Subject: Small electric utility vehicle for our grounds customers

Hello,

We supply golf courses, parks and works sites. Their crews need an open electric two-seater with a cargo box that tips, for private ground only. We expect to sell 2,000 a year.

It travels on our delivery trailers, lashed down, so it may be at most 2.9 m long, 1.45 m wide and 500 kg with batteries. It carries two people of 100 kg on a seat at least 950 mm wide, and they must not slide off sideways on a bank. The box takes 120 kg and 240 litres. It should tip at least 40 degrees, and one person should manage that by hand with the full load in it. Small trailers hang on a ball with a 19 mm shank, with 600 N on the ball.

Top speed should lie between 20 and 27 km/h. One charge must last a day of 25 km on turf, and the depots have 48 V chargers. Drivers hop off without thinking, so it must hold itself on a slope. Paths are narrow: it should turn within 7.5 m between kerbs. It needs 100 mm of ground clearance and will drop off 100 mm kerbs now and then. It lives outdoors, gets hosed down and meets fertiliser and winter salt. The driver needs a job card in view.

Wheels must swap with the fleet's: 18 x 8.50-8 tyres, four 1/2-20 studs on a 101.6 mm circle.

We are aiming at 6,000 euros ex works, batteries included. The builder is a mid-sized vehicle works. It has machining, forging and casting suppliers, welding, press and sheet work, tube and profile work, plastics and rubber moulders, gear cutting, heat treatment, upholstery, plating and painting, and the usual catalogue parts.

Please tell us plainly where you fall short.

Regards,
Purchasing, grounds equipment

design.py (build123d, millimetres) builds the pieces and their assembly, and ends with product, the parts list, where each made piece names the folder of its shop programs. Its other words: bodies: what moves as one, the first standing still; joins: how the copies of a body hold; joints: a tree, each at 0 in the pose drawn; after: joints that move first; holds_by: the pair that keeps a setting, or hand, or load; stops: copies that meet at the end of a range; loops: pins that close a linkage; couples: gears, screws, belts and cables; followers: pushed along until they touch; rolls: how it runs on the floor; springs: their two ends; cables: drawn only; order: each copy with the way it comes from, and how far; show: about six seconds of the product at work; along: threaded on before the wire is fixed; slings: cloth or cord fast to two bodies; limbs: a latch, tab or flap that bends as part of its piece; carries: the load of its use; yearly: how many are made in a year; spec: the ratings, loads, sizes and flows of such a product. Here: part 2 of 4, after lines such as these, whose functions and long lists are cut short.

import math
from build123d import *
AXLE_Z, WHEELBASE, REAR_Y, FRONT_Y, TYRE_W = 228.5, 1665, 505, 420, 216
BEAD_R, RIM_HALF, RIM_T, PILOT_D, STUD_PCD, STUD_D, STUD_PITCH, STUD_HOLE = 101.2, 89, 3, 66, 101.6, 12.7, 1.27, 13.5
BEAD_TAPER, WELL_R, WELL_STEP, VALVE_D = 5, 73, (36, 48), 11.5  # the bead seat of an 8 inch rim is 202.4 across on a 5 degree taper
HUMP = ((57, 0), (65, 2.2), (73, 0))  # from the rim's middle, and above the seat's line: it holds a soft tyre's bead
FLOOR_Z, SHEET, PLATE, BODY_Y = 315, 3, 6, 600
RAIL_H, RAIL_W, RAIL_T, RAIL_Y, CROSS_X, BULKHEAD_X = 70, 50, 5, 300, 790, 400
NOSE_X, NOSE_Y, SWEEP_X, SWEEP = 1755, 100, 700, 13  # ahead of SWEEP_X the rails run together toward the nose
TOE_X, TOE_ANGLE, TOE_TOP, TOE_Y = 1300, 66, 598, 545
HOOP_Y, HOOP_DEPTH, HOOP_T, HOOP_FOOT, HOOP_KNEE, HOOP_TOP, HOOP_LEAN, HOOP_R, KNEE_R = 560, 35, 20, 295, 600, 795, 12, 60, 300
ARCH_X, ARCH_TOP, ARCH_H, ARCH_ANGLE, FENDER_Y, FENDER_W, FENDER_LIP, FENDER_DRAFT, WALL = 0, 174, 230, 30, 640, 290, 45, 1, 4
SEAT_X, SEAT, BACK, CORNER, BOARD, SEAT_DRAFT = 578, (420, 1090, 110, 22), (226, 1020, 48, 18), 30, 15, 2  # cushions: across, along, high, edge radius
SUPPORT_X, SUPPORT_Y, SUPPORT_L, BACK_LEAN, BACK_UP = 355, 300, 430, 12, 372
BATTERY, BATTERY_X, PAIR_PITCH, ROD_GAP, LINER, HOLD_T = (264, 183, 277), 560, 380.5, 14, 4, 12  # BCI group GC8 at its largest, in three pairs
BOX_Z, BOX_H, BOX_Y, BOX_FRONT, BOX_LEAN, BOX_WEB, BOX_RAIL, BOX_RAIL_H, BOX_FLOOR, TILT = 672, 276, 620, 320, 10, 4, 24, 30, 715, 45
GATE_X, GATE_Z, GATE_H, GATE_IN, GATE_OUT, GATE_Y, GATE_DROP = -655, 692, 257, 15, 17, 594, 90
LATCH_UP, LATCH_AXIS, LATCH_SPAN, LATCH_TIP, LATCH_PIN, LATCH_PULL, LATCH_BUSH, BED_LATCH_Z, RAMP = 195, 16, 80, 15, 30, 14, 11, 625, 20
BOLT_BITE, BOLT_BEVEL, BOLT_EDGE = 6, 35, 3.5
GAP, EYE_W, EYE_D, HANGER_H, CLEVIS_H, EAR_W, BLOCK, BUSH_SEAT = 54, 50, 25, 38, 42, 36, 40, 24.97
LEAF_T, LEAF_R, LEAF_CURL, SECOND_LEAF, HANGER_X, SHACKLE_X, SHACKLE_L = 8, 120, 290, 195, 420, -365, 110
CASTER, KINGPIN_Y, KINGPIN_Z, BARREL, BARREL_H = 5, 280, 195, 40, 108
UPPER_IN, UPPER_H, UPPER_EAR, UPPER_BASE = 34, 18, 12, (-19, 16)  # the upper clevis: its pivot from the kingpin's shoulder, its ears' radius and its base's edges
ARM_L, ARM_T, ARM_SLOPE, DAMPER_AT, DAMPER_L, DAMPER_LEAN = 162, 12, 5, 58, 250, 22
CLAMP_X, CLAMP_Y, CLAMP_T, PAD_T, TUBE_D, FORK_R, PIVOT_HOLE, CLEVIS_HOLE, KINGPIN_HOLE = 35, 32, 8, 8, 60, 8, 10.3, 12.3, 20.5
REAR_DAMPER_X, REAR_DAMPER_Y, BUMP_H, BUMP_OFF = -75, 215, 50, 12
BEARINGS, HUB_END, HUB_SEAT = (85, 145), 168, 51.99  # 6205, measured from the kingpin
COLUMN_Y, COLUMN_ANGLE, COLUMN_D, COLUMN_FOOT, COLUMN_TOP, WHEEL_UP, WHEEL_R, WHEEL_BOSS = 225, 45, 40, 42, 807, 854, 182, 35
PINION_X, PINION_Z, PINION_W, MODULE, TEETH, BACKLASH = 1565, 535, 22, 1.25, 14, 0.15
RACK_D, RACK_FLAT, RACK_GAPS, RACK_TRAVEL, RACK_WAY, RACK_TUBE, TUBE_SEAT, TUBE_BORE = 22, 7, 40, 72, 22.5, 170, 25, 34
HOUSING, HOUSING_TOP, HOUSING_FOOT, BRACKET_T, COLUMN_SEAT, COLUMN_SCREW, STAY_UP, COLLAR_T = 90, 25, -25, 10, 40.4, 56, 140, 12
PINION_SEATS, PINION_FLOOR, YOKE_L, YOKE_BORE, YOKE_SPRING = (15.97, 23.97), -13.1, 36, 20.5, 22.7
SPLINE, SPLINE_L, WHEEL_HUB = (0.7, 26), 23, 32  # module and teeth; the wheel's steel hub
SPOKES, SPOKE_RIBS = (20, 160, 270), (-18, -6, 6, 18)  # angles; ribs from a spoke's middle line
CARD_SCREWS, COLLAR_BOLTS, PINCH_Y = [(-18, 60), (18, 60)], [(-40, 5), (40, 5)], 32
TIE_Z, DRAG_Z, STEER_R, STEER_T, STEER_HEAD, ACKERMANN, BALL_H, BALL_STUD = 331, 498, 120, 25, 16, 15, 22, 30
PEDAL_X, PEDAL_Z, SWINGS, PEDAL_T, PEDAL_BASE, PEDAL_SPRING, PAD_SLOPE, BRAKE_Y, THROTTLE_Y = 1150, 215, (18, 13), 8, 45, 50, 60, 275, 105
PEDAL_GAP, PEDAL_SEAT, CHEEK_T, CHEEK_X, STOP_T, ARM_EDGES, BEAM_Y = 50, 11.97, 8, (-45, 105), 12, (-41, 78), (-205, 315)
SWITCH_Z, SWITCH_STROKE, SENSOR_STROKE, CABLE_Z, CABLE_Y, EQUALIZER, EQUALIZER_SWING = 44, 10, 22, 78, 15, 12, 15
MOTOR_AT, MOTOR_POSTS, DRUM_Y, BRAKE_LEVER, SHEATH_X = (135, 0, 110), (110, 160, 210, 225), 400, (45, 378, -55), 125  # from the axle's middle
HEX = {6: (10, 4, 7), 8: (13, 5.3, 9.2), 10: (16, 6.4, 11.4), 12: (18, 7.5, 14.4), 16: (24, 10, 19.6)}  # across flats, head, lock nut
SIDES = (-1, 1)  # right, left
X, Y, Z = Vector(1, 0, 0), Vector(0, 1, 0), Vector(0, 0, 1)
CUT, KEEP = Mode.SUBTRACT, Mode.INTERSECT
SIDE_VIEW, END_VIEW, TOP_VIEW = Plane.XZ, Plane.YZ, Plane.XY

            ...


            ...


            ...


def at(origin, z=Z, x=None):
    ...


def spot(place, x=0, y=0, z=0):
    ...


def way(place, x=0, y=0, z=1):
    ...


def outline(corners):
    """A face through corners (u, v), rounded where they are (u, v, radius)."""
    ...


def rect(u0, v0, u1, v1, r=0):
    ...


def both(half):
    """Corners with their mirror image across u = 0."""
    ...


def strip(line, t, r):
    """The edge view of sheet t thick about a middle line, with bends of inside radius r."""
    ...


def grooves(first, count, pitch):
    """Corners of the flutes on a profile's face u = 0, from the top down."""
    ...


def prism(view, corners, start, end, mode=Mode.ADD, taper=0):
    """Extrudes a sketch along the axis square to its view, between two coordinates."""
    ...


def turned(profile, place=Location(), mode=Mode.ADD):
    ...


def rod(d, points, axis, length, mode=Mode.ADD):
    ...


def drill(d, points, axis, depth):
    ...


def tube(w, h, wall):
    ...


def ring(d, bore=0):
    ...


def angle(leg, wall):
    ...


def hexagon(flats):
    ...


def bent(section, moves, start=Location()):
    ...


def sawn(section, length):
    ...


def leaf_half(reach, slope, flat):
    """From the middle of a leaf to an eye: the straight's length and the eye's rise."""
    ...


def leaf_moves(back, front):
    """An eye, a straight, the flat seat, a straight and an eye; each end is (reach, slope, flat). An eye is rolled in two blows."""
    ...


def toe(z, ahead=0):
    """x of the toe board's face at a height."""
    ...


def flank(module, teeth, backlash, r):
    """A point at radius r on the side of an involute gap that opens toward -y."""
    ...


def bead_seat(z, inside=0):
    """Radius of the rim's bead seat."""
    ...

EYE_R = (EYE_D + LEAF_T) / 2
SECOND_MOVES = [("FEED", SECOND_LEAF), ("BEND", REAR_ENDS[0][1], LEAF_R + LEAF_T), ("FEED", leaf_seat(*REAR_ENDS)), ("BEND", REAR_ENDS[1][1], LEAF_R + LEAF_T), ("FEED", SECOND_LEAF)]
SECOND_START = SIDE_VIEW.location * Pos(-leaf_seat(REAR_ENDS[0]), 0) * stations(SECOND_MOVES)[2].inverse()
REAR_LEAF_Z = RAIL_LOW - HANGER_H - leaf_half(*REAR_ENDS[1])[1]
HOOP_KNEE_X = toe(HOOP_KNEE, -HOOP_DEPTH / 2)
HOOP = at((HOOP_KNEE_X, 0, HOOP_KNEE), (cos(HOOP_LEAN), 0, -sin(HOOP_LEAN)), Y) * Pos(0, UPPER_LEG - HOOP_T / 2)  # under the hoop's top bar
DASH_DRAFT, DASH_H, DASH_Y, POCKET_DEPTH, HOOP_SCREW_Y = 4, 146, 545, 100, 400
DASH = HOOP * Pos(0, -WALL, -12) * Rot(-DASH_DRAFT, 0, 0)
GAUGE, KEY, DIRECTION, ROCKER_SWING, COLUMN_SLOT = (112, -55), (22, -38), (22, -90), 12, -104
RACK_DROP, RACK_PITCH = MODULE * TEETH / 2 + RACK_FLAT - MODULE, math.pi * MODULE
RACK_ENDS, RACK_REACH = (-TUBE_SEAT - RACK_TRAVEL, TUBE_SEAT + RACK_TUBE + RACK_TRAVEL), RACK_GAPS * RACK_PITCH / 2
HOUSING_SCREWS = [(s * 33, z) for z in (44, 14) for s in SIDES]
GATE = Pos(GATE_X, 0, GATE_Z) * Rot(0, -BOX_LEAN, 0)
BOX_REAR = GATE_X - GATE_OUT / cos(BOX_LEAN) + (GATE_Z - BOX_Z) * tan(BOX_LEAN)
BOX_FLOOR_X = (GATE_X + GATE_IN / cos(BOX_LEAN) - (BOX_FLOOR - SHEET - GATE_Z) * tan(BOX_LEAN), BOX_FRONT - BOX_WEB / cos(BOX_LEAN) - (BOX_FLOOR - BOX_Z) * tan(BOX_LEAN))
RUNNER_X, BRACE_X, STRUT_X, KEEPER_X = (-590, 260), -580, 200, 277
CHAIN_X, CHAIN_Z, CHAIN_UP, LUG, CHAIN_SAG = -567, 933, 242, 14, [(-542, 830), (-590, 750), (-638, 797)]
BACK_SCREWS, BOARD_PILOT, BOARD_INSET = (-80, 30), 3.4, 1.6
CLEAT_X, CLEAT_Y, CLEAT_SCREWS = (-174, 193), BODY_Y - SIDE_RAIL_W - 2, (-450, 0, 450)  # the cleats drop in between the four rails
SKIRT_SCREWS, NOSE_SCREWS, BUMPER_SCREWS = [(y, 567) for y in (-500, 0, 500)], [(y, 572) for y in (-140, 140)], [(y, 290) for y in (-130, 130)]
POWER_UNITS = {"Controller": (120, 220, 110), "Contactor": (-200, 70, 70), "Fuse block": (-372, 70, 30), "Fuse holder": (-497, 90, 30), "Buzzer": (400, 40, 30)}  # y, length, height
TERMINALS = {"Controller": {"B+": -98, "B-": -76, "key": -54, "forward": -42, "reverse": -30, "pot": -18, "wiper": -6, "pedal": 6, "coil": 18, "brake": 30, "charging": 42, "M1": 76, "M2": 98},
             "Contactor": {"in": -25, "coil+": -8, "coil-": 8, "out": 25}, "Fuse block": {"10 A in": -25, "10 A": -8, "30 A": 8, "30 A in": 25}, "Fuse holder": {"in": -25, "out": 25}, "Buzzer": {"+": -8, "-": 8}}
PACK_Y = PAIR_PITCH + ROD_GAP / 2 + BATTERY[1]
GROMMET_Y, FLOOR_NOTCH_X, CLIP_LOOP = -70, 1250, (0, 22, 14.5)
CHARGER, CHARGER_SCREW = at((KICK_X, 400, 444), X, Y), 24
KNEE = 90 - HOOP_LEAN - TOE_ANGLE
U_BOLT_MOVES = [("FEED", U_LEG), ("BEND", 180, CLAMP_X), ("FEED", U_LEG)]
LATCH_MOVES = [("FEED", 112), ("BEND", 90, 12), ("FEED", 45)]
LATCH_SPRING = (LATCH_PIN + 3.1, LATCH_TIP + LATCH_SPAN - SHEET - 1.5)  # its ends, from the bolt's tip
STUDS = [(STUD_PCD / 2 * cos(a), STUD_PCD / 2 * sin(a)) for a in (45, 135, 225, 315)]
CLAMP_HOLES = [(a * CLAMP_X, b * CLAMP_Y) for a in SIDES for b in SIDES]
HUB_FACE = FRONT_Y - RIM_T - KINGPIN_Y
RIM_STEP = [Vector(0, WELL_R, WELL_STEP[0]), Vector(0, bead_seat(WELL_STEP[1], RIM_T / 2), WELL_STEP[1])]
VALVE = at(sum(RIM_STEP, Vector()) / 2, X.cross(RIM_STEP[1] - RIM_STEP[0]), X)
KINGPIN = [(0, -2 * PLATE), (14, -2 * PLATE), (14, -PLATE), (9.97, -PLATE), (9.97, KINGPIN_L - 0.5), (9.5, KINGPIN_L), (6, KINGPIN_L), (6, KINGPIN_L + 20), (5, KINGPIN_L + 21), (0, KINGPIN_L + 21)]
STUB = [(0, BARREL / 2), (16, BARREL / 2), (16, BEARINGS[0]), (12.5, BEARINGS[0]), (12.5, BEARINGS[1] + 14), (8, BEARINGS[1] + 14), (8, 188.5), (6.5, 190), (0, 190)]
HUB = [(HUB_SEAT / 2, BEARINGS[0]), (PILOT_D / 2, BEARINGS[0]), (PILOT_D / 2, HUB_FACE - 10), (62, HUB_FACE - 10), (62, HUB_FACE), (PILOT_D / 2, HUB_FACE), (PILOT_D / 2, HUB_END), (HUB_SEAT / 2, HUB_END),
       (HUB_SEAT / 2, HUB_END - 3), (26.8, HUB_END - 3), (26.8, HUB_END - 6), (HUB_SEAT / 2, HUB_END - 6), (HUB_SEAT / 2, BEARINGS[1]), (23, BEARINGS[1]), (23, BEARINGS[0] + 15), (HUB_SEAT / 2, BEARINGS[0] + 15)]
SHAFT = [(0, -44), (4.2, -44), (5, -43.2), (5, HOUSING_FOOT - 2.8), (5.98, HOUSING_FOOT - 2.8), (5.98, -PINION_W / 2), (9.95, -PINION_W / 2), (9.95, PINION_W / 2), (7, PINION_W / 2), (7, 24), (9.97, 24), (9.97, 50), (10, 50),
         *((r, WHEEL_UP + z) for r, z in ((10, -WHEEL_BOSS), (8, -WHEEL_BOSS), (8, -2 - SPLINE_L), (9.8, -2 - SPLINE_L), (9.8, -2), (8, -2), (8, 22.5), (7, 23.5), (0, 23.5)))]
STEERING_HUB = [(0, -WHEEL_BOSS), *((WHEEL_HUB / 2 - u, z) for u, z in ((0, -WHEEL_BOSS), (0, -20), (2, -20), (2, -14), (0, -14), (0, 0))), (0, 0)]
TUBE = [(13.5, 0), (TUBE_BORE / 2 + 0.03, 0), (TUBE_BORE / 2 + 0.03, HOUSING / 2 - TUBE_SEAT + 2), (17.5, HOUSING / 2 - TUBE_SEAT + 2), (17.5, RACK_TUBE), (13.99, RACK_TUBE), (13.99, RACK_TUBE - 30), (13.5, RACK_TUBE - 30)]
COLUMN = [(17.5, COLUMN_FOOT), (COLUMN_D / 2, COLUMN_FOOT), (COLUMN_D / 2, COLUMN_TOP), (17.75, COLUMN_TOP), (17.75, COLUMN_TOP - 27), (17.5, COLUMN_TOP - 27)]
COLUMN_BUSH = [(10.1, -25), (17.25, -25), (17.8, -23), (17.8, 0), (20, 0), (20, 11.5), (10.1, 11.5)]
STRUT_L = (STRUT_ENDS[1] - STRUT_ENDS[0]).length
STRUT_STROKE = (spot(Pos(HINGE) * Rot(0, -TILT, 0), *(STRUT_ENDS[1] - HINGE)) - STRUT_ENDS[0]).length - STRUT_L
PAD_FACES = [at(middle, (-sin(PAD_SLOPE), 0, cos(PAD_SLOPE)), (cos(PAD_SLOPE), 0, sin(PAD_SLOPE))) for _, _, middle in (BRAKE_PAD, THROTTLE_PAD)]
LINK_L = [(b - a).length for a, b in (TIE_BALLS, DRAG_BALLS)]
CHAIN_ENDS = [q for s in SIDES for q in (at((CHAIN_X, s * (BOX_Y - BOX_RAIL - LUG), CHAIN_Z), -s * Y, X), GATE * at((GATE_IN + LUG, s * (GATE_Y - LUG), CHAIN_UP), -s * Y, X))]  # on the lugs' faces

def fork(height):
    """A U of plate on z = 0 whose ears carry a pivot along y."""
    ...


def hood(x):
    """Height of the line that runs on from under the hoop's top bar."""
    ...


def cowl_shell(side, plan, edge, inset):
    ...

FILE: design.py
def cowl_body(inset=0):
    """Hood, raised centre and fender flare as one solid, drafted toward the nose."""
    nose = NOSE_X + SHEET + WALL - inset
    with BuildPart() as p:
        add(cowl_shell([(1200, 250), (1775, 250), (1748, 682, 60), (1566, hood(1566), 400), (1200, hood(1200))], [(569, 1190), (560, 1500, 1000), (488, 1810)], 45, inset))
        add(cowl_shell([(1460, 600), (1745, 600), (1700, 724, 25), (1460, hood(1460) - 1.5)], [(310, 1290), (235, 1800)], 14, inset) & Solid.make_box(400, 800, 200, Plane((1400, -400, 655 + inset))))
        loft([Pos(0, 0, z) * outline([(x, y, *r) for y, x, *r in both([(563 - inset - d, 1330), (532 - inset - d, nose - d / 2, 55 - inset)])])
              for z, d in ((300, 0), (610 - inset / 2, 0), (655 - inset / 2, 36))], ruled=True)
    return p.part

def hoop_front():
    knee = (HOOP_KNEE_X + HOOP_DEPTH / 2 * cos((90 - TOE_ANGLE + HOOP_LEAN) / 2) / cos(KNEE / 2), HOOP_KNEE - HOOP_DEPTH / 2 * sin((90 - TOE_ANGLE + HOOP_LEAN) / 2) / cos(KNEE / 2))
    return [(toe(330), 330), knee, (knee[0] + (850 - knee[1]) * tan(HOOP_LEAN), 850)]


def cowl_trim():
    """The side view: along the hoop, and over the front wheels."""
    return [*hoop_front(), (1850, 850), (1850, 552), (1565, 536, 250), (1445, 458, 300), (1365, 334)]


def make_cowl():
    with BuildPart() as p:
        add(cowl_body())
        add(cowl_body(WALL), mode=CUT)
        prism(SIDE_VIEW, cowl_trim(), -700, 700, KEEP)
        extrude(HOOP * SIDE_VIEW.location * outline(both([(HOOP_SCREW_Y + 45, -12), (HOOP_SCREW_Y + 35, 25)])), amount=WALL, dir=way(HOOP, 0, -1, 0))  # tongue under the hoop
        drill(5.5, [spot(HOOP, s * HOOP_SCREW_Y, 0, 3) for s in SIDES], way(HOOP, 0, -1, 0), WALL)
        drill(5.5, [(NOSE_X, y, z) for y, z in NOSE_SCREWS], X, 20)
    return p.part


def dash_pocket(side, inner, slant, inset):
    def section(z):
        d, near = inset + z * tan(DASH_DRAFT), side * (inner + inset / cos(slant) + z * tan(slant))
        far, low = side * (DASH_Y - d), d - DASH_H + 6
        return Pos(0, 0, z) * outline([(near, low, 14 - inset), (far, low, 14 - inset), (far, -d, 50 - inset), (near, -d, 14 - inset)])
    with BuildPart() as p:
        loft([section(z) for z in (-inset, POCKET_DEPTH - inset)], ruled=True)
        fillet(p.faces().sort_by(Axis.Z)[-1].edges(), 6 - inset)
    return p.part


def make_dash():
    with BuildPart() as p:
        prism(TOP_VIEW, both([(DASH_Y + 2, -DASH_H, 3), (DASH_Y + 2, -1, 50)]), 0, SHEET)
        for inset, mode in ((0, Mode.ADD), (SHEET, CUT)):
            for pocket in ((-1, 5, 45), (1, 310, 20)):
                add(dash_pocket(*pocket, inset), mode=mode)
        for rib in (rect(15, -135.5, 195, -133), rect(274, -143, 276.5, -100), rect(294, -143, 296.5, -100)):  # the ledge under the gauge, and two ribs beside the column
            extrude(outline(rib), amount=6, dir=-Z, taper=3)
        prism(TOP_VIEW, rect(COLUMN_Y - 21, COLUMN_SLOT - 31, COLUMN_Y + 21, COLUMN_SLOT + 29, 21), 0, SHEET, CUT)
        prism(TOP_VIEW, rect(GAUGE[0] - 58, GAUGE[1] - 36, GAUGE[0] + 58, GAUGE[1] + 36, 3), 0, SHEET, CUT)
        prism(TOP_VIEW, rect(DIRECTION[0] - 10.55, DIRECTION[1] - 18.4, DIRECTION[0] + 10.55, DIRECTION[1] + 18.4), 0, SHEET, CUT)  # a rocker switch's 21.1 x 36.8
        drill(16.5, [KEY], Z, SHEET)
        top = DASH.inverse() * HOOP
        drill(5.5, [spot(top, s * HOOP_SCREW_Y, 0, 3) for s in SIDES], way(top, 0, -1, 0), 10)
    return p.part


# Seat
def cushion(size, inset=0):
    across, along, high, edge = size
    with BuildPart() as p:
        with BuildSketch():
            RectangleRounded(across - 2 * inset, along - 2 * inset, CORNER - inset)
        extrude(amount=high - inset, taper=SEAT_DRAFT)
        fillet(p.faces().sort_by(Axis.Z)[-1].edges(), edge - inset)
    return p.part


def make_cover(size):
    with BuildPart() as p:
        add(cushion(size))
        add(cushion(size, 1), mode=CUT)
    return p.part


def make_foam(size):
    with BuildPart() as p:
        add(cushion(size, 1))
        split(bisect_by=Plane.XY.offset(BOARD))
    return p.part


def make_board(size, screws):
    with BuildPart() as p:
        with BuildSketch():
            RectangleRounded(size[0] - 2 * BOARD_INSET, size[1] - 2 * BOARD_INSET, CORNER - BOARD_INSET)
        extrude(amount=BOARD)
        drill(BOARD_PILOT, screws, Z, BOARD)
    return p.part


def seat_screws(): return [(x - 14 * s, y) for x, s in zip(CLEAT_X, SIDES) for y in CLEAT_SCREWS]
def back_screws(): return [(x, s * SUPPORT_Y) for s in SIDES for x in BACK_SCREWS]
def make_seat_board(): return make_board(SEAT, seat_screws())
def make_back_board(): return make_board(BACK, back_screws())


def make_seat_cleat():  # of plastic, since it is lifted over the batteries
    with BuildPart() as p:
        prism(END_VIEW, angle(25, 3), -CLEAT_Y, CLEAT_Y)
        drill(5.5, [(y, 14, 0) for y in CLEAT_SCREWS], Z, 3)
    return p.part


def make_back_cap():
    """A tray that opens to the rear: rim, inner bead, and ribs beside each support."""
    across, along = BACK[0] / 2, BACK[1] / 2
    with BuildPart() as p:
        for inset, high, wall in ((0, 15, 3), (30, 10, 2.5)):
            prism(TOP_VIEW, rect(inset - across, inset - along, across - inset, along - inset, CORNER - inset / 2), 0, high, taper=2)
            d = inset + wall
            prism(TOP_VIEW, rect(d - across, d - along, across - d, along - d, CORNER - inset / 2 - wall), SHEET, 16, CUT, -1)
        for s in SIDES:
            for y in (-75, -30, 30, 75):
                prism(TOP_VIEW, rect(33 - across - 2, s * SUPPORT_Y + y - 1.2, 50, s * SUPPORT_Y + y + 1.2), 2, 9, taper=2)
            prism(END_VIEW, [(s * SUPPORT_Y + u, v) for u, v in both([(26, SHEET), (27, 16)])], -across - 1, 0, CUT)
        drill(5.5, back_screws(), Z, SHEET)
    return p.part

# Box
def box_section(high):
    prism(END_VIEW, [(0, 0), (BOX_WEB, 0), (BOX_WEB, high - BOX_RAIL_H), (BOX_RAIL, high - BOX_RAIL_H), (BOX_RAIL, high, 3), (0, high, 3), *grooves(16, 9, 13.5)], -800, 800)
    prism(END_VIEW, rect(BOX_WEB, high - BOX_RAIL_H + 3.2, BOX_RAIL - 3.2, high - 3.2, 1), -800, 800, CUT)


def make_box_side(side):
    lean = BOX_H * tan(BOX_LEAN)
    with BuildPart() as p:
        box_section(BOX_H)
        prism(SIDE_VIEW, [(BOX_REAR, 0), (BOX_FRONT, 0), (BOX_FRONT - lean, BOX_H), (BOX_REAR - lean, BOX_H)], -5, 30, KEEP)
        drill(12.3, [(GATE_X, 0, GATE_Z - BOX_Z)], Y, BOX_WEB)
    return p.part if side < 0 else mirror(p.part, Plane.XZ)


def make_box_front():
    with BuildPart() as p:
        box_section(BOX_H)
        prism(SIDE_VIEW, rect(BOX_RAIL - BOX_Y, -1, BOX_Y - BOX_RAIL, BOX_H + 1), -5, 30, KEEP)
    return p.part


def make_corner_post(): return sawn(angle(35, 3), BOX_H - 2)

def make_box_runner(): return sawn(tube(50, 40, 3), RUNNER_X[1] - RUNNER_X[0])
def make_box_bearer(): return sawn(tube(40, 40, 2.5), 2 * (BOX_Y - BOX_WEB))


def make_box_floor():
    with BuildPart() as p:
        prism(TOP_VIEW, rect(BOX_FLOOR_X[0], BOX_WEB - BOX_Y, BOX_FLOOR_X[1], BOX_Y - BOX_WEB), 0, SHEET)
    return p.part


def make_box_brace():
    with BuildPart() as p:
        prism(END_VIEW, strip([(SHEET / 2, 175), (SHEET / 2, SHEET / 2), (25, SHEET / 2)], SHEET, 4), -23, 23)
    return p.part


def make_gate_post():
    low, high = [(z - GATE_Z) / cos(BOX_LEAN) for z in (BOX_Z, BOX_Z + BOX_H - BOX_RAIL_H)]
    with BuildPart() as p:
        prism(TOP_VIEW, tube(30, BOX_RAIL - BOX_WEB, 2.5).moved(Pos(-2, 0)), low - 10, high + 10)
        prism(SIDE_VIEW, [(x, z - x * tan(BOX_LEAN)) for x, z, _ in rect(-30, low, 30, high)], -20, 20, KEEP)
        drill(12.3, [(0, -10, 0)], Y, 20)
        drill(10, [(GATE_IN - SHEET - LATCH_AXIS, -10, LATCH_UP)], Y, 20)
    return p.part


def make_tailgate():
    web, rail = GATE_IN - SHEET, GATE_H - BOX_RAIL_H
    with BuildPart() as p:
        prism(SIDE_VIEW, [(7, -7, 3), (GATE_IN, -2, 4), (GATE_IN, GATE_H, 3), (-GATE_OUT, GATE_H, 3), (-GATE_OUT, rail, 3), (web, rail, 1), (web, 7, 1), (-7, 7, 6), (-7, -7, 6)], -GATE_Y, GATE_Y)
        prism(SIDE_VIEW, rect(3.2 - GATE_OUT, rail + 3.2, web, GATE_H - 3.2, 1), -GATE_Y, GATE_Y, CUT)
        drill(6.8, [(0, -GATE_Y, 0)], Y, 2 * GATE_Y)  # screw port, tapped M8 at both ends
        for s in SIDES:
            drill(8, [(0, s * GATE_Y, 0)], -s * Y, 24)
    return p.part


def make_gate_sleeve(): return sawn(ring(12, 8), BOX_Y - GATE_Y + 1.5)


def make_latch_bracket():
    ears, low = (LATCH_TIP + SHEET / 2, LATCH_TIP + LATCH_SPAN - SHEET / 2), SHEET / 2 - LATCH_AXIS
    with BuildPart() as p:
        prism(SIDE_VIEW, strip([(ears[0], 10), (ears[0], low), (ears[1], low), (ears[1], 10)], SHEET, 3), -14, 14)
        drill(LATCH_BUSH, [(LATCH_TIP, 0, 0)], X, LATCH_SPAN)
        prism(TOP_VIEW, rect(LATCH_PIN - 1.5, -2, LATCH_PIN + LATCH_PULL + 1.5, 2), -LATCH_AXIS, 0, CUT)  # the bolt's pin runs in it
    return p.part


def make_latch_bolt():
    with BuildPart() as p:
        bent(ring(8), LATCH_MOVES)
        drill(2.97, [(LATCH_PIN, 0, -4)], Z, 8)
    return p.part


def make_keeper():
    """Hangs under the box; its foot is a ramp that pushes the bolt back."""
    with BuildPart() as p:
        prism(SIDE_VIEW, strip([(PLATE / 2, BOX_Z - BED_LATCH_Z), (PLATE / 2, -22), (PLATE / 2 + 42 * sin(RAMP), -22 - 42 * cos(RAMP))], PLATE, 7), -12.5, 12.5)
        drill(12, [(0, 0, 0)], X, PLATE)
    return p.part


def make_gate_bolt(side):
    """Its bevel rides over the gate post as the gate shuts."""
    with BuildPart() as p:
        add(make_latch_bolt())
        prism(SIDE_VIEW, [(0, -side * BOLT_EDGE), (0, side * 5), ((5 + BOLT_EDGE) * tan(BOLT_BEVEL), side * 5)], -5, 5, CUT)
    return p.part


def make_chain_lug():
    with BuildPart() as p:
        prism(TOP_VIEW, rect(-LUG, -10, 10, 10), -LUG, 0)
        drill(6, [(0, 0, 0)], -Z, LUG)
    return p.part


def make_chain(side):
    """Seventeen links of 4 mm wire, hanging slack between their two screws; they come taut when the gate has dropped."""
    top, end = [spot(q, z=2.5) for q in CHAIN_ENDS[1 + side:3 + side]]
    up = way(GATE)
    sag = Edge.make_spline([top - Z * 24, *(Vector(x, end.Y, z) for x, z in CHAIN_SAG), end - up * 24], [-Z, up])
    joints = [top + Z * 4.5, *(sag.position_at(k / 15) for k in range(16)), end + up * 4.5]
    with BuildPart() as p:
        for k, (a, b) in enumerate(zip(joints, joints[1:])):
            along, half = (b - a).normalized(), (b - a).length / 2 - 0.2
            link = Face(outline(rect(-half - 4, -8.2, half + 4, 8.2, 8.2)).outer_wire(), [outline(rect(-half, -4.2, half, 4.2, 4.2)).outer_wire()])
            extrude(at((a + b) / 2, along.cross(Y) if k % 2 else Y - along * along.Y, along) * link, amount=2, both=True)
    return p.part


def make_leaf(back, front):
    """The hole for its centre pin is the origin."""
    with BuildPart() as p:
        bent(outline(rect(-LEAF_T / 2, -EYE_W / 2, LEAF_T / 2, EYE_W / 2)), leaf_moves(back, front), leaf_start(back))
        drill(8.2, [(0, 0, -LEAF_T / 2)], Z, LEAF_T)
    return p.part


def make_second_leaf():
    with BuildPart() as p:
        bent(outline(rect(-LEAF_T / 2, -EYE_W / 2, LEAF_T / 2, EYE_W / 2)), SECOND_MOVES, SECOND_START)
        drill(8.2, [(0, 0, -LEAF_T / 2)], Z, LEAF_T)
    return p.part


def leaf_start(back):
    return SIDE_VIEW.location * Pos(-back[0], leaf_half(*back)[1]) * Rot(0, 0, -back[1] - LEAF_CURL) * Pos(0, -EYE_R)


def make_shackle():
    with BuildPart() as p:
        prism(SIDE_VIEW, rect(-16, -16, 16, SHACKLE_L + 16, 16), -PLATE / 2, PLATE / 2)
        drill(PIVOT_HOLE, [(0, -PLATE, z) for z in (0, 30, 55, 80, SHACKLE_L)], Y, 2 * PLATE)
    return p.part


def make_spring_plate():
    inboard = RAIL_Y - REAR_DAMPER_Y + 40
    with BuildPart() as p:
        prism(TOP_VIEW, [(52, -50, 10), (52, 50, 10), (REAR_DAMPER_X + 28, inboard, 10), (REAR_DAMPER_X - 28, inboard, 10), (REAR_DAMPER_X - 28, 40, 10), (-52, -50, 10)], -CLAMP_T / 2, CLAMP_T / 2)
        drill(11, [(x, y, -CLAMP_T) for x, y in CLAMP_HOLES], Z, 2 * CLAMP_T)
        drill(7.97, [(0, 0, -CLAMP_T)], Z, 2 * CLAMP_T)
    return p.part


def make_leaf_clamp():
    with BuildPart() as p:
        prism(TOP_VIEW, rect(-52, -50, 52, 50, 10), -CLAMP_T, 0)
        drill(11, CLAMP_HOLES, -Z, CLAMP_T)
        drill(7.97, [(0, 0, 0)], -Z, CLAMP_T)
    return p.part


def make_u_bolt():
    with BuildPart() as p:
        bent(ring(10), U_BOLT_MOVES)
    return p.part


def make_clevis(hole):
    with BuildPart() as p:
        fork(CLEVIS_H)
        drill(hole, [(0, 0, 0)], Z, PLATE)
    return p.part


def make_upper_clevis():
    """Its ears reach inboard, along x, so that the arm's eye lies low beside the kingpin's nut."""
    (back, front), tip, low, top, bend = UPPER_BASE, UPPER_IN + UPPER_EAR, UPPER_H - UPPER_EAR, UPPER_H + UPPER_EAR, FORK_R + PLATE
    relief = [(front, bend), (front, bend + 3, 3), (front + PLATE, bend + 3, 3), (front + PLATE, low, 4)]
    ear = [(back, bend), *relief, (tip, low, UPPER_EAR), (tip, top, UPPER_EAR), (front, top + 10, 20), (back, top, 6)]
    with BuildPart() as p:
        prism(END_VIEW, strip([(s * (GAP + PLATE) / 2, z) for s, z in ((-1, bend + 2), (-1, PLATE / 2), (1, PLATE / 2), (1, bend + 2))], PLATE, FORK_R), back, front)
        for y in (-GAP / 2 - PLATE, GAP / 2):
            prism(SIDE_VIEW, ear, y, y + PLATE)
        drill(PIVOT_HOLE, [(UPPER_IN, -GAP, UPPER_H)], Y, 2 * GAP)
        drill(CLEVIS_HOLE, [(0, 0, 0)], Z, PLATE)
    return p.part


def make_turned(profile):
    with BuildPart() as p:
        turned(profile)
    return p.part


def make_kingpin_clevis(): return make_clevis(KINGPIN_HOLE)
def make_kingpin(): return make_turned(KINGPIN)
def make_stub_axle(): return make_turned(STUB)
def make_bearing_spacer(): return sawn(ring(32, 26), BEARINGS[1] - BEARINGS[0] - 15)
def make_arm_eye(): return sawn(ring(35, EYE_D), EYE_W)


def make_hub():
    with BuildPart() as p:
        turned(HUB)
        drill(14, [(x, y, HUB_FACE) for x, y in STUDS], -Z, 10)
    return p.part


def make_spindle_barrel():
    with BuildPart() as p:
        prism(TOP_VIEW, rect(-BARREL / 2, -BARREL / 2, BARREL / 2, BARREL / 2), 0, BARREL_H)
        drill(BUSH_SEAT, [(0, 0, 0)], Z, BARREL_H)
        drill(6, [(0, 0, BARREL_H / 2)], X, BARREL)  # M6, for a grease nipple between the bushes
    return p.part


def make_arm_web():
    with BuildPart() as p:
        prism(TOP_VIEW, rect(17.5, -23, ARM_L - 17.5, 23), -ARM_T / 2, ARM_T / 2)
    return p.part


def make_steering_arm(*heads):
    """A swan neck from the spindle barrel, round the upper pivot, to a head under each ball stud."""
    end, back, top = -STEER_R - 17, -96, heads[-1]
    edge = [c for z in reversed(heads) for c in ((back, z, 5), (end, z, 4), (end, z - STEER_HEAD, 4), (back, z - STEER_HEAD, 5))]
    with BuildPart() as p:
        prism(SIDE_VIEW, [(-BARREL / 2, 226), (-BARREL / 2, 278), (-66, 278, 20), (-66, top, 20), *edge[1:], (back, 244, 30)], -STEER_T / 2, STEER_T / 2)
        drill(10.3, [(-STEER_R, 0, z) for z in heads], -Z, STEER_HEAD)
    return p.part


def make_drag_arm(): return make_steering_arm(TIE_Z, DRAG_Z)


def rim_line():
    """The middle of the sheet, from the pilot hole out to the lip."""
    flange = RIM_HALF + RIM_T / 2
    return [(PILOT_D / 2 + 0.25, RIM_T / 2), (WELL_R - 2, RIM_T / 2), *((p.Y, p.Z) for p in RIM_STEP), *((bead_seat(z, RIM_T / 2) + up, z) for z, up in HUMP), (bead_seat(flange, RIM_T / 2), flange), (115, flange), (115.5, RIM_HALF + 10)]


def make_rim_half(valve):
    with BuildPart() as p:
        turned(strip(rim_line(), RIM_T, 2 * RIM_T))
        drill(STUD_HOLE, STUDS, Z, RIM_T)
        if valve:
            drill(VALVE_D, [spot(VALVE, z=-RIM_T)], way(VALVE), 2 * RIM_T)  # for a snap-in valve
    return p.part


# Steering
def wheel_body(inset=0):
    """Rim, three spokes and hub pad, flat at the back; with an inset, the hollow that is cored out of them."""
    with BuildPart() as p:
        for a in SPOKES:
            extrude(Rot(0, 0, a) * END_VIEW.location * outline(both([(20 - inset, 0), (18 - inset, 14 - inset, 6 - inset)])), amount=WHEEL_R - 12, dir=(cos(a), sin(a), 0))
        if inset:  # the rim's inner wall runs on across the spokes
            turned([(0, 0), (WHEEL_R - 22, 0), (WHEEL_R - 22.5, 21), (0, 21)], mode=KEEP)
        turned([(WHEEL_R - 22 + inset, 0), (WHEEL_R - inset, 0), (WHEEL_R - 1 - inset, 21 - inset, 9.5 - inset), (WHEEL_R - 21 + inset, 21 - inset, 9.5 - inset)])
        prism(TOP_VIEW, rect(inset - 68, inset - 78, 68 - inset, 78 - inset, 18 - inset), 0, 24 - inset, taper=3)
    return p.part


def wheel_core():
    """The hollow, less the ribs that run from the boss through the pad and along each spoke to the rim."""
    with BuildPart() as p:
        add(wheel_body(3.5))
        for a in SPOKES:
            for y in SPOKE_RIBS:
                extrude(Rot(0, 0, a) * Pos(0, y) * END_VIEW.location * outline(both([(1.2, 0), (1.45, 22)])), amount=WHEEL_R, dir=(cos(a), sin(a), 0), mode=CUT)
        fillet(p.edges().filter_by(lambda e: e.bounding_box().min.Z > 5), 1)
    return p.part


def make_steering_wheel():
    with BuildPart() as p:
        add(wheel_body())
        add(wheel_core(), mode=CUT)
        turned([(0, -WHEEL_BOSS), (19.5, -WHEEL_BOSS), (20, -4), (25, -4), (26, 22), (0, 22)])
        turned(STEERING_HUB, mode=CUT)
        turned([(0, 0), (21.5, 0), (22.5, 25), (0, 25)], mode=CUT)
        for x, y in CARD_SCREWS:
            turned([(0, 10), (4.6, 10), (4.9, 22), (0, 22)], Pos(x, y))
            turned([(0, 12.5), (1.85, 12.5), (2, 24), (0, 24)], Pos(x, y), CUT)
    return p.part


def spline_bore():
    side = [flank(*SPLINE, -0.05, r) for r in (8.6, 9, 9.4, 9.9)]
    tooth = [(-x, y) for x, y in reversed(side)] + side
    return [tuple(Vector(p).rotate(Axis.Z, 360 * k / SPLINE[1]))[:2] for k in range(SPLINE[1]) for p in tooth]


def make_steering_hub():
    """Knurled and grooved, and moulded into the wheel; longer than the shaft's spline, so that the nut clamps it."""
    with BuildPart() as p:
        turned(STEERING_HUB)
        prism(TOP_VIEW, spline_bore(), -WHEEL_BOSS, 0, CUT)
    return p.part


def make_card_plate():
    with BuildPart() as p:
        prism(TOP_VIEW, rect(-75, -95, 75, 88, 10), 0, 3)
        drill(5.5, CARD_SCREWS, Z, 3)
    return p.part


def make_card_clip():
    """Its nose stands a little lower than the plate, and so presses on it."""
    with BuildPart() as p:
        prism(END_VIEW, strip([(74, 0.4), (52, 0.4), (42, 8), (20, -0.25), (12, 4)], 0.8, 3.5), -30, 30)
        drill(5.5, CARD_SCREWS, Z, 1)
    return p.part


def make_steering_shaft():
    pinion = [(0.42, -7.18), (0.72, -7.5), *(flank(MODULE, TEETH, BACKLASH, r) for r in (8.25, 8.7, 9.4, 10.4))]
    spline = [(0.23, -8.22), *(flank(*SPLINE, 0, r) for r in (8.6, 9, 9.4, 9.9))]
    with BuildPart() as p:
        turned(SHAFT)
        for gap, teeth, z, length in ((pinion, TEETH, -PINION_W / 2, PINION_W), (spline, SPLINE[1], WHEEL_UP - 2 - SPLINE_L, SPLINE_L)):
            with BuildSketch(Plane.XY.offset(z)):
                with PolarLocations(0, teeth):
                    add(outline(both(gap)))
            extrude(amount=length, mode=CUT)
    return p.part


def make_rack():
    with BuildPart() as p:
        prism(END_VIEW, ring(RACK_D - 0.05), *RACK_ENDS)
        prism(TOP_VIEW, rect(-RACK_REACH - 4, RACK_FLAT, RACK_REACH + 4, RACK_D), -RACK_D, RACK_D, CUT)
        with BuildSketch(Plane.XY.offset(-RACK_D)):
            with GridLocations(RACK_PITCH, 0, RACK_GAPS, 1):
                add(outline(both([(RACK_PITCH / 4 + v * tan(20), RACK_FLAT - MODULE + v) for v in (-1.25 * MODULE, 1.5 * MODULE)])))
        extrude(amount=2 * RACK_D, mode=CUT)
        for x, s in zip(RACK_ENDS, (1, -1)):
            turned(tapped(12, 10.2, 19, 22), at((x, 0, 0), s * X), CUT)
    return p.part


def tapped(d, core, thread, depth):
    return [(0, 0), (d / 2, 0), (d / 2, thread), (core / 2, thread), (core / 2, depth), (0, depth + 0.3 * core)]

def make_gear_housing():
    """Packed with grease. The pinion runs in two bronze bushes, and the rack in a yoke and a tube at each side."""
    top, under = HOUSING_FOOT + HOUSING, HOUSING_TOP - HOUSING
    with BuildPart() as p:
        prism(END_VIEW, rect(under, HOUSING_FOOT, HOUSING_TOP, top), -HOUSING / 2, HOUSING / 2)
        for d, floor in ((COLUMN_SEAT, COLUMN_FOOT), (PINION_SEATS[1], COLUMN_FOOT - 24), (23.5, PINION_FLOOR), (PINION_SEATS[0], HOUSING_FOOT)):
            drill(d, [(0, 0, top)], -Z, top - floor)
        drill(RACK_WAY, [(-HOUSING / 2, -RACK_DROP, 0)], X, HOUSING)
        for s in SIDES:
            drill(TUBE_BORE, [(s * TUBE_SEAT, -RACK_DROP, 0)], s * X, HOUSING)
        turned(tapped(22, YOKE_BORE, 17, -RACK_DROP - under), at((0, under, 0), Y), CUT)
        for x, z in HOUSING_SCREWS:
            turned(tapped(8, 6.8, 18, 21), at((x, HOUSING_TOP, z), -Y), CUT)
        drill(6, [(-HOUSING / 2, 0, COLUMN_SCREW)], X, HOUSING / 2)
    return p.part


def make_yoke():
    """A cup under a saddle. Its spring stands on the saddle's back and a rib, and presses the rack into mesh."""
    seat = YOKE_SPRING - 0.2
    with BuildPart() as p:
        turned([(0, seat), (9.9, seat), (9.9, YOKE_L - 6), (0, YOKE_L - 6)])
        add(Solid.make_cylinder(YOKE_L - seat, 2 * RACK_D, Plane((-RACK_D, 0, YOKE_L), z_dir=X)), mode=KEEP)
        prism(TOP_VIEW, rect(-0.75, -8, 0.75, 8), seat, YOKE_L - 10)
        turned([(7.6, 0), (10.2, 0), (9.9, YOKE_L - 6), (7.3, YOKE_L - 6)])
        drill(RACK_D, [(-RACK_D, 0, YOKE_L)], X, 2 * RACK_D)
    return p.part


def make_yoke_spring(): return make_turned(rect(5, 0, 7, YOKE_SPRING))
def make_rack_tube(): return make_turned(TUBE)

def make_column(): return make_turned(COLUMN)
def make_column_bush(): return make_turned(COLUMN_BUSH)
def make_link(k): return sawn(ring(12), LINK_L[k] - 60)


# Pedals
def make_pedal_arm(k):
    face = PAD_FACES[k]
    ends = [spot(face, x, 0, -4) for x in (-18, 18)]
    nose = (84 * sin(SWINGS[k]) + 6 - PEDAL_BASE) / cos(SWINGS[k]) - 6  # meets the box's floor at full travel
    seat, (back, front), top, neck = PEDAL_SPRING - PEDAL_BASE, ARM_EDGES, CABLE_Z + 14, (46, 58)[k]
    with BuildPart() as p:
        prism(SIDE_VIEW, [(-18, -18, 16), (26, -18, 5), (32, seat, 3), (45, seat), (45, seat - 10, 2), (55, seat - 10, 2), (55, seat), (76, seat, 3), (76, nose, 3), (90, nose, 6), (90, 20, 10), (front, 40, 10), (front, 120, 30),
                          (ends[1].X, ends[1].Z), (ends[0].X, ends[0].Z), (neck, 118, 30), (neck - 6, top, 10), (-16, top, 5), (CHEEK_X[0], 78, 3), (CHEEK_X[0], 60, 3), (back, 56, 3), (back, 26, 5), (-18, 10, 5)], -PEDAL_T / 2, PEDAL_T / 2)
        drill(PEDAL_SEAT, [(0, -PEDAL_T, 0)], Y, 2 * PEDAL_T)  # for a bush to ISO 3547
        if k == 0:  # the equalizer's slot and pin
            half = EQUALIZER / 2 / cos(EQUALIZER_SWING) + PEDAL_T / 2 * tan(EQUALIZER_SWING)
            prism(SIDE_VIEW, rect(-half, CABLE_Z - EQUALIZER / 2 - 0.3, half, CABLE_Z + EQUALIZER / 2 + 0.3), -PEDAL_T, PEDAL_T, CUT)
            turned(tapped(4.97, 4.7, 29, 29.5), at((0, 0, top), -Z), CUT)
    return p.part


def make_equalizer():
    with BuildPart() as p:
        prism(SIDE_VIEW, rect(-EQUALIZER / 2, -EQUALIZER / 2, EQUALIZER / 2, EQUALIZER / 2), -CABLE_Y - 8, CABLE_Y + 8)
        drill(5.1, [(0, 0, -EQUALIZER)], Z, 2 * EQUALIZER)
        drill(6.6, [(-EQUALIZER, s * CABLE_Y, 0) for s in SIDES], X, 2 * EQUALIZER)
    return p.part


def make_pedal_plate(size):
    with BuildPart() as p:
        prism(TOP_VIEW, rect(-size[0] / 2, -size[1] / 2, size[0] / 2, size[1] / 2, 8), -4, 0)
    return p.part


def make_pedal_pad(size):
    with BuildPart() as p:
        prism(TOP_VIEW, rect(-size[0] / 2, -size[1] / 2, size[0] / 2, size[1] / 2, 8), 0, 4, taper=3)
        for x in range(10 - size[0] // 2, size[0] // 2, 15):
            prism(TOP_VIEW, rect(x - 4, 6 - size[1] / 2, x + 4, size[1] / 2 - 6, 3), 4, 6, taper=15)
    return p.part


def make_pedal_spacer(): return sawn(ring(25, 10.5), (PEDAL_GAP - PEDAL_T) / 2 - 0.4)
def make_pedal_spring(): return make_turned(rect(8.5, 0, 11, PEDAL_SPRING))
def make_latch_spring(): return make_turned(rect(4.5, 0, 5.5, LATCH_SPRING[1] - LATCH_SPRING[0]))


def make_battery_rail(): return sawn(rect(LINER, 0, LINER + 6, 25), 2 * PACK_Y)
def make_battery_stop(): return sawn(rect(LINER, 0, LINER + 6, 25), BATTERY[0] - 40)
def make_liner(length): return sawn(rect(0, 0, LINER, 25), length)  # bought foam that takes up the scatter of the cases


def make_hold_down():
    """A tee that lies on two batteries, with its stem between them."""
    stem = ROD_GAP / 2 - 0.2
    with BuildPart() as p:
        prism(END_VIEW, both([(stem, -20, 2), (stem, 0), (45, 0, 1), (45, HOLD_T, 2)]), -30, 30)
        drill(9, [(0, 0, HOLD_T)], -Z, HOLD_T + 20)
    return p.part


# Bought parts
def make_tyre():
    half, count = TYRE_W / 2, 30
    wall = [(AXLE_Z - 16, half - 20, 24), (160, half - 8, 60), (118, RIM_HALF - 14), (bead_seat(RIM_HALF - 14, 0.5), RIM_HALF - 14), (bead_seat(RIM_HALF, 0.5), RIM_HALF, 2 * RIM_T), (116, RIM_HALF), (160, half + 4, 70), (AXLE_Z, half - 6, 36)]
    chevron = [(0, -10), (21, 4), (21, 11), (0, -3), (-21, 11), (-21, 4)]
    with BuildPart() as p:
        turned(wall + [(r, -z, *e) for r, z, *e in wall[::-1]])
        add([Solid.extrude(Rot(0, 0, 360 * k / count) * at((AXLE_Z - deep, 0, z), X, Y * z) * outline(chevron), Vector(cos(360 * k / count), sin(360 * k / count)) * 25)
             for z, deep in ((-84, 13), (-50, 7), (-17, 7), (17, 7), (50, 7), (84, 13)) for k in range(count)], mode=CUT, clean=False)
    return p.part


def make_bolt(d, length):
    with BuildPart() as p:
        prism(TOP_VIEW, hexagon(HEX[d][0]), 0, HEX[d][1])
        rod(d, [(0, 0, 0)], -Z, length)
    return p.part


def make_nut(d, thin=0, flats=0):
    flats, high = flats or HEX[d][0], thin or HEX[d][2]
    with BuildPart() as p:
        prism(TOP_VIEW, hexagon(flats), 0, thin or 0.75 * high)
        rod(0.9 * flats, [(0, 0, 0)], Z, high)
        drill(d, [(0, 0, 0)], Z, high)
    return p.part


def make_flange_bolt():
    with BuildPart() as p:
        turned([(0, -80), (5, -80), (5, 0), (11, 0), (11, 1.5), (7, 3), (0, 3)])
        prism(TOP_VIEW, hexagon(15), 0, 9)
    return p.part


def make_flange_nut(d, flats, flange, high):
    with BuildPart() as p:
        turned([(0, 0), (flange / 2, 0), (flange / 2, 1.5), (d / 2, 3.5), (0, 3.5)])
        prism(TOP_VIEW, hexagon(flats), 0, high)
        drill(d, [(0, 0, 0)], Z, high)
    return p.part


def make_screw(d, length, head, high, tip=0):
    return make_turned([(0, -length), (d / 2 - (0.4 * d if tip else 0.6), -length), (d / 2, (0.8 * d if tip else 0.6) - length), (d / 2, 0), (head / 2, 0), (head / 2, high, 0.7 * high), (0, high)])


def make_tapping(d, length): return make_screw(d, length, 1.9 * d, 0.83 * d, True)
def make_washer(bore, d, high, z=0): return make_turned(rect(bore / 2, z, d / 2, z + high))
def make_foot(d, high): return make_turned([(0, 0), (0, -high), (0.42 * d, -high), (d / 2, 0)])
def make_shoulder_screw(): return make_turned([(0, -11), (3, -11), (3, 0), (4, 0), (4, 5), (6.5, 5), (6.5, 10.5), (0, 10.5)])
def make_bump_stop(): return make_turned([(0, -BUMP_H), (12, -BUMP_H), (15, 0), (3, 0), (3, 16), (0, 16)])
def make_bush(bore, d, half): return make_turned([(bore / 2, -half), (11, -half), (11, -EYE_W / 2), (d / 2, -EYE_W / 2), (d / 2, EYE_W / 2), (11, EYE_W / 2), (11, half), (bore / 2, half)])
def make_hub_cap(): return make_turned([(24.5, -5.7), (25.7, -5.7), (26.6, -3.1), (25.9, -3.1), (25.9, 0), (29, 0), (29, 2), (25.9, 2), (23.5, 46, 10), (0, 46), (0, 44.5), (22, 44.5, 9), (24.5, 0)])
def make_stud(): return make_turned([(0, -15), (10, -15), (10, -10), (7, -10), (7, 0), (STUD_D / 2, 0), (STUD_D / 2, 22), (0, 22)])
def make_valve(): return make_turned([(0, -5), (7.2, -5), (7.2, -RIM_T / 2), (5.75, -RIM_T / 2), (5.75, RIM_T / 2), (6.5, RIM_T / 2), (4, 18), (4, 30), (0, 30)])
def make_nipple(bore, length): return make_turned([(bore / 2, -STOP_T), (6, -STOP_T), (6, 14), (9, 14), (9, length), (bore / 2, length)])
def make_plunger(reach): return make_turned(rect(0, -STOP_T - reach, 3, 30))
def make_cable_end(): return make_turned([(0, -12), (3.5, -12), (3.5, -3), (5, -3), (5, 0), (3, 0), (3, 22), (0, 22)])
def make_grease_nipple(): return make_turned([(0.8, -5.5), (3, -5.5), (3, 0), (4, 0), (4, 3), (2.4, 4), (3.25, 7), (2, 10), (0.8, 10)])
def make_flanged_bush(bore, d, length, flange, high): return make_turned([(bore / 2, high), (bore / 2, -length), (d / 2, -length), (d / 2, 0), (flange / 2, 0), (flange / 2, high)])
def make_tube_plug(): return make_turned([(0, 0), (12, 0), (12, -8), (14, -8), (14, 0), (17.5, 0), (17, 2), (0, 2)])
def make_grip(): return make_turned([(0, 0), (3.85, 0), (3.85, -40), (7, -40), (7, 3, 3), (0, 3)])
def make_grommet(): return make_turned([(15, -6), (22, -6), (22, -3), (20, -3), (20, 0), (24, 0), (24, 3), (15, 3)])
def make_ball_stud(d, collar, length): return make_turned([(0, -10), (10, -10, 10), (10, 10 * tan(30), 10), (5, 10 * cos(30)), (5, 16), (collar / 2, 16), (collar / 2, BALL_H), (d / 2, BALL_H), (d / 2, BALL_H + length), (0, BALL_H + length)])


def make_socket(shank):
    with BuildPart() as p:
        rod(18, [(0, 0, 0)], shank, 50)
        prism(TOP_VIEW, rect(-16, -16, 16, 16), 4.5, 10, CUT)
        rod(30, [(0, 0, 4.5)], -Z, 18.5)
        Sphere(10.05, mode=CUT)
        drill(12, [shank * 50], -shank, 24)
    return p.part


def make_yoke_plug():
    with BuildPart() as p:
        rod(22, [(0, 0, 0)], Z, 12)
        prism(TOP_VIEW, hexagon(10), 5, 12, CUT)
    return p.part


def make_terminal_boot():
    with BuildPart() as p:
        turned([(0, -19.5), (11, -19.5), (11, 9, 3), (0, 9)])
        rod(16, [(0, 0, 0)], X, 30)
        drill(15.4, [(0, 0, 6)], -Z, 30)
        drill(10.4, [(0, 0, 0)], X, 30)
    return p.part


def make_plug(w, h, wall, high=2):
    with BuildPart() as p:
        prism(TOP_VIEW, rect(-w / 2, -h / 2, w / 2, h / 2, wall + 0.5), 0, high, taper=15)
        prism(TOP_VIEW, rect(wall - w / 2, wall - h / 2, w / 2 - wall, h / 2 - wall, 1), -12, 0)
    return p.part


def eye(z):
    rod(30, [(-12, 0, z)], X, 24)
    rod(18, [(0.25 - GAP / 2, 0, z)], X, GAP - 0.5)
    drill(10.1, [(-GAP, 0, z)], X, 2 * GAP)


def make_damper_tube(top):
    with BuildPart() as p:
        turned([(0, 8), (8, 8), (8, 24), (19, 30), (19, top), (6.05, top), (6.05, 35), (0, 35)])
        eye(0)
    return p.part


def make_damper_rod(top, gap):
    """Its buffer stands gap above the tube's top."""
    with BuildPart() as p:
        turned([(0, 100), (6, 100), (6, top + gap), (14, top + gap), (14, DAMPER_L - 19), (6, DAMPER_L - 19), (6, DAMPER_L - 8), (0, DAMPER_L - 8)])
        eye(DAMPER_L)
    return p.part


def make_strut_tube():
    top = 50 + STRUT_STROKE + 10
    with BuildPart() as p:
        turned([(0, 8), (6, 8), (6, 30), (11, 30), (11, top + 15), (5.05, top + 15), (5.05, top), (9, top), (9, 50), (0, 50)])
        eye(0)
    return p.part


def make_strut_rod():
    """With its lock tube, which drops behind the cylinder's end when the box is up."""
    mouth = 50 + 10 + 15 + 2
    with BuildPart() as p:
        turned([(0, 50), (8.95, 50), (8.95, 60), (5, 60), (5, STRUT_L - 33), (12.5, STRUT_L - 33), (12.5, mouth), (14, mouth), (14, STRUT_L - 30), (5, STRUT_L - 30), (5, STRUT_L - 8), (0, STRUT_L - 8)])
        eye(STRUT_L)
    return p.part


def make_transaxle():
    with BuildPart() as p:
        rod(TUBE_D, [(0, 8 - DRUM_Y, 0)], Y, 2 * DRUM_Y - 16)
        rod(170, [(0, -55, 0)], Y, 110)
        rod(130, [Vector(MOTOR_AT) - Y * 55, Vector(MOTOR_AT) / 2 - Y * 55], Y, 80)
        rod(170, [Vector(MOTOR_AT) + Y * 25], Y, 170)
        rod(140, [Vector(MOTOR_AT) + Y * 195], Y, 55)  # the parking brake
        prism(SIDE_VIEW, [(MOTOR_AT[0] + x, MOTOR_AT[2] + z, r) for x, z, r in rect(-40, 0, -22, 160, 8)], 240, 246)  # its hand release, for towing
        rod(8, [Vector(MOTOR_AT) + Y * y for y in MOTOR_POSTS], Z, 103)
        for s in SIDES:
            rod(184, [(0, s * (DRUM_Y - 8), 0)], s * Y, 6)
            prism(SIDE_VIEW, rect(-28, REAR_LEAF_Z + LEAF_T / 2 - AXLE_Z, 28, -15), s * RAIL_Y - 25, s * RAIL_Y + 25)
            drill(8.5, [(0, s * RAIL_Y, REAR_LEAF_Z - AXLE_Z)], Z, 14)
            lever_x, y, z = BRAKE_LEVER
            rod(14, [(lever_x, s * (y - 8), z)], s * Y, 24)
            prism(TOP_VIEW, [(x, s * v) for x, v in ((60, DRUM_Y - 2), (SHEATH_X, DRUM_Y - 2), (SHEATH_X, y - 10), (SHEATH_X - 6, y - 10), (SHEATH_X - 6, DRUM_Y - 8), (60, DRUM_Y - 8))], z - 10, z + 10)  # holds a cable's sheath
            drill(5.5, [(SHEATH_X, s * y, z)], -X, 6)
        drill(25.1, [(0, -DRUM_Y, 0)], Y, 2 * DRUM_Y)
    return p.part


def make_axle_shafts():
    face = REAR_Y - RIM_T
    with BuildPart() as p:
        for s in SIDES:
            place = at((0, 0, 0), s * Y, X)
            turned([(0, 0), (12.5, 0), (12.5, DRUM_Y - 1.8), (90, DRUM_Y - 1.8), (90, 450, 6), (40, 450), (40, face - 10), (62, face - 10), (62, face), (PILOT_D / 2, face), (PILOT_D / 2, face + 14, 3), (0, face + 14)], place)
            rod(STUD_D, [spot(place, x, y, face) for x, y in STUDS], s * Y, 22)
    return p.part


def make_battery():
    with BuildPart() as p:
        prism(TOP_VIEW, rect(-BATTERY[0] / 2, -BATTERY[1] / 2, BATTERY[0] / 2, BATTERY[1] / 2, 10), 0, BATTERY[2])
        rod(16, [(s * 95, 0, BATTERY[2]) for s in SIDES], Z, 20)
    return p.part


def make_power_unit(name):
    _, length, high = POWER_UNITS[name]
    with BuildPart() as p:
        prism(TOP_VIEW, rect(-32, -length / 2, 32, length / 2, 6), 0, high)
        prism(TOP_VIEW, rect(-20, -length / 2 - 20, 20, length / 2 + 20, 5), 0, 4)
        drill(5.5, [(0, s * (length / 2 + 10), 0) for s in SIDES], Z, 4)
        rod(8, [(0, y, high) for y in TERMINALS[name].values()], Z, 14)
    return p.part


def make_charging_socket():
    with BuildPart() as p:
        prism(TOP_VIEW, rect(-CHARGER_SCREW - 9, -20, CHARGER_SCREW + 9, 20, 8), 0, 4)
        rod(24.5, [(0, 0, 0)], -Z, 40)
        drill(20, [(0, 0, 4)], -Z, 25)
        drill(5.5, [(s * CHARGER_SCREW, 0, 0) for s in SIDES], Z, 4)
    return p.part


def make_cable_clip():
    with BuildPart() as p:
        prism(TOP_VIEW, rect(-7.5, -8, 7.5, CLIP_LOOP[1]), 0, 1.5)
        prism(END_VIEW, ring(2 * CLIP_LOOP[2], 26).moved(Pos(*CLIP_LOOP[1:])), -7.5, 7.5)
        drill(5.5, [(0, 0, 0)], Z, 1.5)
    return p.part


def make_gauge():
    with BuildPart() as p:
        prism(TOP_VIEW, rect(-66, -44, 66, 44, 5), -5, 0)
        prism(TOP_VIEW, rect(-56, -34, 56, 34, 2), -5, -3.5, CUT)
        prism(TOP_VIEW, rect(-57.9, -35.9, 57.9, 35.9, 3), 0, 20)
        prism(END_VIEW, both([(36.5, SHEET), (35, 9)]), -10, 10)
    return p.part


def make_key_switch(): return make_turned([(5.05, -5), (10, -5), (11, 0), (8, 0), (8, 28), (0, 28), (0, 15), (5.05, 15)])


def make_key():
    with BuildPart() as p:
        rod(10, [(0, 0, -5)], Z, 20)
        prism(END_VIEW, rect(-10, -28, 10, -5.5, 5), -1, 1)
        prism(END_VIEW, rect(-4, -6, 4, -5), -1, 1)
    return p.part


def make_direction_switch():
    with BuildPart() as p:
        prism(TOP_VIEW, rect(-12, -22, 12, 22, 2), -3, 0)
        prism(TOP_VIEW, rect(-10.45, -18.3, 10.45, 18.3), 0, 22)
        prism(END_VIEW, both([(19, SHEET), (17.5, 9)]), -5, 5)
        prism(TOP_VIEW, rect(-8, -17, 8, 17), -3, 7.1, CUT)
        drill(4.1, [(-9.5, 0, 2)], X, 19)
        for x in (-6, 0, 6):  # forward, feed, reverse
            prism(TOP_VIEW, rect(x - 0.4, -3.15, x + 0.4, 3.15), 22, 30)
    return p.part


def make_rocker():
    with BuildPart() as p:
        prism(END_VIEW, [(0, 4), (15, 2), (15, -9, 1), (0, -6), (-15, -9, 1), (-15, 2)], -7.8, 7.8)
        rod(4, [(-9.3, 0, 0)], X, 18.6)
    return p.part


def each(piece, places):
    return [place * piece for place in places]
